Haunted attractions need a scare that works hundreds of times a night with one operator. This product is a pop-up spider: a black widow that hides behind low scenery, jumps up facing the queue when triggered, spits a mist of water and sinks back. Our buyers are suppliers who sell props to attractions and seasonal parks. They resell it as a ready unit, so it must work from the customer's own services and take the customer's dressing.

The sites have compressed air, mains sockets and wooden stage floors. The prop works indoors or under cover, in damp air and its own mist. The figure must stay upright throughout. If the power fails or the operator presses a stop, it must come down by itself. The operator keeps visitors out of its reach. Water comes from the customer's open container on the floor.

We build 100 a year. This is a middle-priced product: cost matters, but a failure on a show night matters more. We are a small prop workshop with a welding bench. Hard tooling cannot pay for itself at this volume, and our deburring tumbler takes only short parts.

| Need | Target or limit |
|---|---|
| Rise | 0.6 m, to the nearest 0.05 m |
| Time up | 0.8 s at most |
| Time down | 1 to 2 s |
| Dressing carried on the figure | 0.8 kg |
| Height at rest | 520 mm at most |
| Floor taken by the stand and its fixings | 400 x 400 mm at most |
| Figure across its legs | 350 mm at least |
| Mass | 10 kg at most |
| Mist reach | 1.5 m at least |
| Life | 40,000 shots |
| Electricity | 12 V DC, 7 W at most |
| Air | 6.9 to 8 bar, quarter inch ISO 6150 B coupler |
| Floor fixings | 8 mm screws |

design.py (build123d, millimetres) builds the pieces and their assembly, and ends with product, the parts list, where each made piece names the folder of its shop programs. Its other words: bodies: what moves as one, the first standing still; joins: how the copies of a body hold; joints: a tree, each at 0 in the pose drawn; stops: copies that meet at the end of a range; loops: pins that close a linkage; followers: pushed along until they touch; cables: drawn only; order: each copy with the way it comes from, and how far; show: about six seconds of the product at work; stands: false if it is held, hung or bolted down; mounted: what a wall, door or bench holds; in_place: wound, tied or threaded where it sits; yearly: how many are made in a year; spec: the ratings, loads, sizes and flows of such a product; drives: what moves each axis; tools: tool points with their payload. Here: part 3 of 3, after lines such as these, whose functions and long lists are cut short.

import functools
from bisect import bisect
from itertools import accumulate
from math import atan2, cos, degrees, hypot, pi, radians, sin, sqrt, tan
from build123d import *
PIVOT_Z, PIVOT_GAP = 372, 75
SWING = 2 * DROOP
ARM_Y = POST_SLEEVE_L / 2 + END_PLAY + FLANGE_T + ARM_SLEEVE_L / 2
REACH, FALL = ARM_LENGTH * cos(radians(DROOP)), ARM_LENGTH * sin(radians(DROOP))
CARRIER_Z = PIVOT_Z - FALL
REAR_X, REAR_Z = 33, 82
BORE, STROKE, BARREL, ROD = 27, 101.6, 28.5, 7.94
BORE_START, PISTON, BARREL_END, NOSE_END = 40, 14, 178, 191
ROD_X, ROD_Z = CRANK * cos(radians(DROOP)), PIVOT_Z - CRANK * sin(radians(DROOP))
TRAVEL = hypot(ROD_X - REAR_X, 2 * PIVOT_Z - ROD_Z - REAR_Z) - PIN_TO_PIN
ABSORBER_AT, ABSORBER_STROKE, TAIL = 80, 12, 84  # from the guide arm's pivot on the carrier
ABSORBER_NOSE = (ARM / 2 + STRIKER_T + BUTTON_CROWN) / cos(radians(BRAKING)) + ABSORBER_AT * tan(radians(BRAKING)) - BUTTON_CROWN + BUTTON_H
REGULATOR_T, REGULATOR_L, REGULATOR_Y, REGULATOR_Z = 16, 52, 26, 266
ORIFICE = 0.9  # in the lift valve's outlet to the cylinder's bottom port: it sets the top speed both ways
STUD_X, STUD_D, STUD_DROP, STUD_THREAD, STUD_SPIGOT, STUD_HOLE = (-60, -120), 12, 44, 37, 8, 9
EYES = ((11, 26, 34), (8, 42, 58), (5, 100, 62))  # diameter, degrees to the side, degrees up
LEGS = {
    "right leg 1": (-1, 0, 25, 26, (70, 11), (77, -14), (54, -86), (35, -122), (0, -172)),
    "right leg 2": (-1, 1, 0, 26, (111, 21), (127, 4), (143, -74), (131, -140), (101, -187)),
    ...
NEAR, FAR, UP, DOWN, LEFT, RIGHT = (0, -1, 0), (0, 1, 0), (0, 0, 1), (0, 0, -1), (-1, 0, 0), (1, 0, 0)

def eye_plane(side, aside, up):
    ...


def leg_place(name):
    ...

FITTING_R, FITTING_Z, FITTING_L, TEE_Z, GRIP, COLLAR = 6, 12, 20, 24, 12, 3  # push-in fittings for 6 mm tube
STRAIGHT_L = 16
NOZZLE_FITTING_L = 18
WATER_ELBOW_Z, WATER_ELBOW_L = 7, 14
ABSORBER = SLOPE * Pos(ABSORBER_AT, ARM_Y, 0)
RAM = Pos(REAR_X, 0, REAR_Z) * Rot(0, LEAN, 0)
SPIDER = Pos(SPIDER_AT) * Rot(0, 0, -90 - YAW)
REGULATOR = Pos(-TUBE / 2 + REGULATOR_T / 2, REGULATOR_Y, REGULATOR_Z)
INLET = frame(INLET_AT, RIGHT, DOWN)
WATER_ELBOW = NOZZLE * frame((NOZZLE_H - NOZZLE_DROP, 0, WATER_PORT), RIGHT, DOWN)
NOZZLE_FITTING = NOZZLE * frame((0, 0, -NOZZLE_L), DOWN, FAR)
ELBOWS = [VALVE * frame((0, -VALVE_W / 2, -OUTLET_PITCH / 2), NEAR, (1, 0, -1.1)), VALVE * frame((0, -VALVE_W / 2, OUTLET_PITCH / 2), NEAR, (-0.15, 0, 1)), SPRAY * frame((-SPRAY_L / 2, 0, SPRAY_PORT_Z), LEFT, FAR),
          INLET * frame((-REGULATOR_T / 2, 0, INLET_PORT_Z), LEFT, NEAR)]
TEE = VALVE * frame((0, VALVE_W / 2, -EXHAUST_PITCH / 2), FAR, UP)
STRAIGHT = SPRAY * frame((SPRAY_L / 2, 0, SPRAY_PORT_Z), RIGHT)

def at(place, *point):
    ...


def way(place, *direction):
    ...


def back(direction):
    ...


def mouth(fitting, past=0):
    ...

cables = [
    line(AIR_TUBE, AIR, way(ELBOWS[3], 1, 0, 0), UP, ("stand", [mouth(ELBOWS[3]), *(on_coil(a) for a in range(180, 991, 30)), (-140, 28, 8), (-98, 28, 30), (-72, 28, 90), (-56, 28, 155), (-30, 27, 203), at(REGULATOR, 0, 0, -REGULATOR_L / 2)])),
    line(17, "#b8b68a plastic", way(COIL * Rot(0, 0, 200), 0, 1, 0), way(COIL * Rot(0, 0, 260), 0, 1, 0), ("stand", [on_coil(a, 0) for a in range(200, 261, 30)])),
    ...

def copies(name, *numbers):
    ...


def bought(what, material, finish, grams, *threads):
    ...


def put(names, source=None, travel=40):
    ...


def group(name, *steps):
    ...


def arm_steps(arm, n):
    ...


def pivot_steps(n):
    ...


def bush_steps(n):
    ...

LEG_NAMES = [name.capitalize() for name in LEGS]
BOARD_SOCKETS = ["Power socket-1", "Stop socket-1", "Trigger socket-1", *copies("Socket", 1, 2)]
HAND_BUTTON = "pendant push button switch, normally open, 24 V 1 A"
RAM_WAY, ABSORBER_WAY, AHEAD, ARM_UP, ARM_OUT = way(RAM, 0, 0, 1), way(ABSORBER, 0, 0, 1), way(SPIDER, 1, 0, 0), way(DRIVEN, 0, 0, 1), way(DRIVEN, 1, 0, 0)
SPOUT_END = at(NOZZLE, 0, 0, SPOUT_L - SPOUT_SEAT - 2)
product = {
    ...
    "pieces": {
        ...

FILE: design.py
        "Adapter": bought("plug-in power adapter 12 V 2 A, class II", "PC-ABS V0", "#221c19 plastic", 140),
        "Trigger": bought(HAND_BUTTON, "brass C360", "nickel", 45), "Trigger button": bought(HAND_BUTTON, "acetal (POM)", "white plastic", 1), "Trigger boot": bought(HAND_BUTTON, "PVC", "#4a3d28 plastic", 4),
    },
    "bodies": {
        "stand": ["Mast-1"],
        "driven arm": ["Arm-1", *copies("Arm sleeve", 1, 3), *copies("Bush", 1, 2, 5, 6), "Lug post-1", "Rod lug-1", "Spray bracket-1", "Spray valve-1", "Spray coil-1", "Coil nut-2",
                       *copies("Valve washer", 3, 4), *copies("Valve screw", 3, 4), "Elbow-2", "Straight fitting-1", *copies("Cable tie", 1, 2)],
        "guide arm": ["Guide arm-1", "Striker plate-1", *copies("Arm sleeve", 2, 4), *copies("Bush", 3, 4, 7, 8)],
        "carrier": ["Carrier post-1", "Carrier shoulder-1", "Boom-1", *copies("Post sleeve", 3, 4), *copies("Pivot bolt", 3, 4), *copies("Pivot nut", 3, 4), "Knee plate-1", "Shock absorber-1", "Absorber nut-1",
                    "Carrier foot-1", "Stop pad-1", "Carrier plug-1", "Boom plug-1", *copies("Cable tie", 3, 4), "Spine-1", *copies("Set screw", *range(1, 9)),
                    *(copy for name in ("Boom sleeve", "Stud", "Stud washer", "Stud nut", "Large eye", "Middle eye", "Small eye", "Fang", "Nozzle screw") for copy in copies(name, 1, 2)),
                    "Body-1", "Nozzle-1", "Spout-1", "Nozzle fitting-1", "Water elbow-1", *(f"{name}{piece}-1" for name in LEG_NAMES for piece in ("", " wire"))],
        "plunger": ["Absorber plunger-1"],
        "cylinder": ["Cylinder-1", *copies("Flow control", 1, 2), *copies("Release collar", 1, 2)],
        "rod": ["Piston rod-1", "Jam nut-1", "Clevis-1", "Rod pin-1", "Pin clip-2"],
    },
    "joins": [
        # Screws in tapped steel go in with thread locker; pipe threads and the nozzle's fittings with sealant.
        # MIG welds; TIG for the small fillets round the sleeves, which stay under their faces.
        *([f"Base rail-{n}", f"Base rail-{n % 4 + 1}", "weld"] for n in range(1, 5)), ["Mast-1", "Base rail-1", "weld"],
        *([f"Anchor tab-{n}", f"Base rail-{rail}", "weld"] for n, rail in ((1, 2), (2, 2), (3, 4), (4, 4))), ["Box plate-1", "Base rail-1", "weld"], ["Box plate-1", "Base rail-4", "weld"],
        *([copy, "Mast-1", "weld"] for copy in (*copies("Post sleeve", 1, 2), *copies("Cylinder cheek", 1, 2), "Valve plate-1", "Mast cap-1")),
        *([f"Arm sleeve-{n}", arm, "weld"] for n, arm in enumerate(2 * ("Arm-1", "Guide arm-1"), 1)), ["Lug post-1", "Arm-1", "weld"], ["Rod lug-1", "Lug post-1", "weld"], ["Spray bracket-1", "Arm-1", "weld"], ["Striker plate-1", "Guide arm-1", "weld"],
        *([copy, "Carrier post-1", "weld"] for copy in (*copies("Post sleeve", 3, 4), "Knee plate-1", "Carrier foot-1")), *([copy, "Carrier shoulder-1", "weld"] for copy in ("Boom-1", "Knee plate-1")), *([copy, "Boom-1", "weld"] for copy in copies("Boom sleeve", 1, 2)),
        *([copy, "Spine-1", "weld"] for copy in copies("Stud", 1, 2)),
        *([f"Bush-{n}", f"Arm sleeve-{(n + 1) // 2}", "press"] for n in range(1, 9)),
        ["Carrier plug-1", "Carrier shoulder-1", "press"], ["Boom plug-1", "Boom-1", "press"],
        *([f"Cable tie-{n}", copy, "tie"] for n, copy in enumerate(("Arm-1", "Arm-1", "Boom-1", "Boom-1"), 1)),
        *(["Body-1", copy, "overmould"] for copy in ("Spine-1", *copies("Stud", 1, 2))), *([f"{name}-1", f"{name} wire-1", "overmould"] for name in LEG_NAMES),
        *([copy, "Body-1", "glue"] for name in ("Large eye", "Middle eye", "Small eye", "Fang") for copy in copies(name, 1, 2)), ["Spout-1", "Nozzle-1", "glue"],
        ["Light pipe-1", "Timer lid-1", "glue"],
        ["DC plug-1", "Power jack-1", "press"],  # held by the jack's spring contact, and pulled out by hand
        *([copy, "Timer board-1", "solder"] for copy in BOARD_SOCKETS), *([copy, "Timer box-1", "snap"] for copy in copies("Grommet", 1, 2, 3)), *([copy, "Timer box-1", "tie"] for copy in copies("Lead tie", 1, 2, 3)),
    ],
    "joints": [
        {"name": "lift", "type": "hinge", "on": "stand", "moves": "driven arm", "at": [0, ARM_Y, PIVOT_Z], "axis": NEAR, "range": [0, SWING]},
        {"name": "guide", "type": "hinge", "on": "stand", "moves": "guide arm", "at": [0, ARM_Y, PIVOT_Z + PIVOT_GAP], "axis": NEAR},
        {"name": "level", "type": "hinge", "on": "driven arm", "moves": "carrier", "at": [REACH, ARM_Y, CARRIER_Z], "axis": FAR},
        {"name": "cylinder swing", "type": "hinge", "on": "stand", "moves": "cylinder", "at": [REAR_X, 0, REAR_Z], "axis": FAR},
        {"name": "piston", "type": "slide", "on": "cylinder", "moves": "rod", "at": at(RAM, 0, 0, NOSE_END), "axis": RAM_WAY, "range": [(TRAVEL - STROKE) / 2, (TRAVEL + STROKE) / 2]},
        {"name": "absorber", "type": "slide", "on": "carrier", "moves": "plunger", "at": at(ABSORBER, 0, 0, ABSORBER_NOSE), "axis": ABSORBER_WAY, "range": [0, ABSORBER_STROKE]},
    ],
    "loops": [
        {"between": ["guide arm", "carrier"], "at": [REACH, ARM_Y, CARRIER_Z + PIVOT_GAP], "axis": FAR},
        {"between": ["rod", "driven arm"], "at": [ROD_X, 0, ROD_Z], "axis": FAR},
    ],
    "followers": [{"joint": "absorber", "between": ["Absorber plunger-1", "Striker plate-1"], "toward": -1}],
    # With the flow controls wide open the orifice lets the arms reach the top with 5 J (7 J at 8 bar), which the absorber takes with 0.9 kN at most, and the pad with 8 J.
    # Set for a return of 1.5 s they reach the pad with about 1 J, and rest on it with 40 N.
    "stops": [{"joint": "lift", "at": 0, "between": ["Stop pad-1", "Base rail-3"]}, {"joint": "lift", "at": SWING, "between": ["Striker plate-1", "Absorber plunger-1"]}],
    # 395 N at 6.9 bar on the 63 mm crank gives 24.8 N m at mid-swing and 16 N m at the top, where the weight asks a third less.
    "drives": [{"joint": "lift", "by": ["Cylinder-1", "Piston rod-1"], "rated": 16, "peak": 24.8, "speed": 190, "brake": False}],
    "tools": [{"on": "Boom-1", "at": at(SPIDER, sum(STUD_X) / 2, 0, -STUD_DROP), "payload_kg": 0.8}],  # for webs and dressing, on top of the figure
    "cables": cables,
    "stands": False,
    "mounted": copies("Anchor tab", 1, 2, 3, 4),  # it tips unless screwed down; the linkage is open, so visitors stay out of its reach
    "order": [
        put("Base rail-1"), put(copies("Base rail", 2, 4), UP), put("Base rail-3", UP), put(copies("Anchor tab", 1, 2, 3, 4), UP), put("Box plate-1", UP), put("Mast-1", UP),
        put(copies("Post sleeve", 1, 2), NEAR), put(copies("Cylinder cheek", 1, 2), RIGHT), put("Valve plate-1", LEFT), put("Mast cap-1", UP),
        put("Regulator-1", RIGHT), put(copies("Regulator screw", 1, 2), RIGHT),
        group("lift valve", put("Lift valve-1"), put("Lift coil-1", DOWN), put("Coil nut-1", DOWN), put(["Coil plug-1", "Plug lamp-1"], NEAR), put("Plug screw-1", NEAR),
              put(copies("Muffler", 1, 2), FAR), put("Tee-1", FAR), put(["Orifice elbow-1", "Elbow-1"], NEAR)),
        put("@lift valve", LEFT), put(copies("Valve washer", 1, 2), LEFT), put(copies("Valve screw", 1, 2), LEFT),
        put("Timer box-1", UP), put(copies("Box screw", 1, 2), UP), put(copies("Grommet", 1, 2, 3), NEAR, 10), {"put": copies("Lead tie", 1, 2, 3), "in_place": "tied"}, put("Power jack-1", NEAR, 16), put("Jack nut-1", FAR, 14),
        group("board", put("Timer board-1"), put(BOARD_SOCKETS, UP)), put("@board", UP), put(copies("Board screw", 1, 2, 3, 4), UP),
        group("lid", put("Timer lid-1"), put("Gland-1", UP), put("Gland nut-1", DOWN), put("Light pipe-1", UP)), put("@lid", UP), put(copies("Lid screw", 1, 2, 3, 4), UP),
        group("spray valve", put("Spray valve-1"), put("Spray coil-1", ARM_UP), put("Coil nut-2", ARM_UP), put("Elbow-2", back(ARM_OUT)), put("Straight fitting-1", ARM_OUT)),
        group("driven arm", *arm_steps("Arm-1", 1), put("Lug post-1", NEAR), put("Rod lug-1", NEAR), put("Spray bracket-1", NEAR), *bush_steps(1),
              put("@spray valve", NEAR, 60), put(copies("Valve washer", 3, 4), NEAR), put(copies("Valve screw", 3, 4), NEAR)),
        group("guide arm", *arm_steps("Guide arm-1", 2), put("Striker plate-1", ARM_UP), *bush_steps(2)),
        group("cylinder", put(["Cylinder-1", "Piston rod-1"]), put("Jam nut-1", RAM_WAY), put("Clevis-1", RAM_WAY), put(["Flow control-1", "Release collar-1"], NEAR), put(["Flow control-2", "Release collar-2"], NEAR)),
        put("@cylinder", RIGHT), put("Rear pin-1", NEAR, 25), put("Pin clip-1", RIGHT, 12),
        {"put": ["@driven arm"], "path": [[12, 0, 28], [0, 90, 0]]}, *pivot_steps(1), put("Rod pin-1", NEAR, 25), put("Pin clip-2", UP, 12),
        put("@guide arm", FAR, 60), *pivot_steps(2),
        group("carrier", put("Carrier post-1"), put(copies("Post sleeve", 3, 4), NEAR), put("Carrier foot-1", DOWN), put("Knee plate-1", UP), put("Carrier shoulder-1", LEFT), put("Boom-1", NEAR), put(copies("Boom sleeve", 1, 2), UP),
              put("Stop pad-1", DOWN, 15), put("Carrier plug-1", LEFT), put("Boom plug-1", AHEAD), put(["Shock absorber-1", "Absorber plunger-1"], ABSORBER_WAY, 60), put("Absorber nut-1", ABSORBER_WAY, 50)),
        put("@carrier", NEAR), *pivot_steps(3), *pivot_steps(4),
        group("nozzle", put("Nozzle-1"), put("Spout-1", AHEAD, 15), put("Nozzle fitting-1", back(AHEAD), 15), put("Water elbow-1", DOWN, 15)),
        *(group(name.lower(), put(f"{name} wire-1"), put(f"{name}-1", UP, 250)) for name in LEG_NAMES),
        group("figure", put("Spine-1"), put(copies("Stud", 1, 2), DOWN), put("Body-1", UP, 150),
              *(put(f"@{name}", way(SPIDER * leg_place(name), 1, 0, 0)) for name in LEGS), put(copies("Set screw", *range(1, 9)), DOWN, 15),
              put("@nozzle", DOWN, 25), put(copies("Nozzle screw", 1, 2), DOWN, 25), put(copies("Fang", 1, 2), AHEAD, 30),
              *(put(f"{name}-{n}", way(SPIDER * eye_plane(side, aside, up).location, 0, 0, 1), 15) for name, (_, aside, up) in zip(("Large eye", "Middle eye", "Small eye"), EYES) for n, side in ((1, -1), (2, 1)))),
        put("@figure", UP, 50), put(copies("Stud washer", 1, 2), DOWN, 20), put(copies("Stud nut", 1, 2), DOWN, 20),
        {"put": copies("Cable tie", 1, 2, 3, 4), "in_place": "tied"},
        group("shut-off", put("Shut-off valve-1"), put("Elbow-3", UP), put("Coupler plug-1", LEFT)), put("@shut-off", UP),
        put(["Check valve-1", "Strainer-1"], FAR), put("DC plug-1", NEAR, 15), put("Adapter-1", NEAR), put(["Stop station-1", "Stop button-1"], UP), put(["Trigger-1", "Trigger button-1", "Trigger boot-1"], UP),
    ],
    "show": [
        {"move": {"lift": 0}, "seconds": 0.5}, {"move": {"lift": SWING}, "seconds": 0.6}, {"move": {"lift": SWING}, "seconds": 1.2}, {"move": {"lift": 0}, "seconds": 1.5},
        {"move": {"lift": SWING}, "seconds": 0.6}, {"move": {"lift": 0}, "seconds": 1.5},
    ],
    "spec": {
        "grams": 7500,
        "volts": 12, "watts": 7,
        "flows": [
            *({"of": "air", "bar": 6.9, "in": start, "out": end, "bore": bore} for start, end, bore in (
                (at(INLET, 0, 0, -27), mouth(ELBOWS[3], -2), 3), (at(REGULATOR, 0, 0, 2 - REGULATOR_L / 2), at(REGULATOR, 0, 0, REGULATOR_L / 2 - 2), 3),
                (at(TEE, FITTING_L - 2, 0, TEE_Z), mouth(ELBOWS[0], -2), ORIFICE - 0.1), (mouth(ELBOWS[2], -2), at(STRAIGHT, 0, 0, STRAIGHT_L - 2), 2.5),
                (at(NOZZLE_FITTING, 0, 0, NOZZLE_FITTING_L - 2), SPOUT_END, 1.5))),
            {"of": "water", "bar": 0.7, "in": at(WATER_ELBOW, WATER_ELBOW_L - 2, 0, WATER_ELBOW_Z), "out": SPOUT_END, "bore": 1.5},
        ],
        "work": [{"drive": "piston", "by": "fluid", "out": "lift", "travel": SWING, "newtons": 10500, "rated": 395}],  # N mm: weight and payload at the ends of the swing
        "loads": [{"in": "Cylinder-1", "bar": 9.1}, {"on": "Spine-1", "newtons": 150, "way": DOWN, "at": at(SPIDER, -40, 0, 0)}, {"on": "Spine-1", "newtons": 100, "way": way(SPIDER, 0, 1, 0), "at": at(SPIDER, 20, 0, 0)},
                  {"on": "Shock absorber-1", "newtons": 900, "way": ABSORBER_WAY}],
    },
}
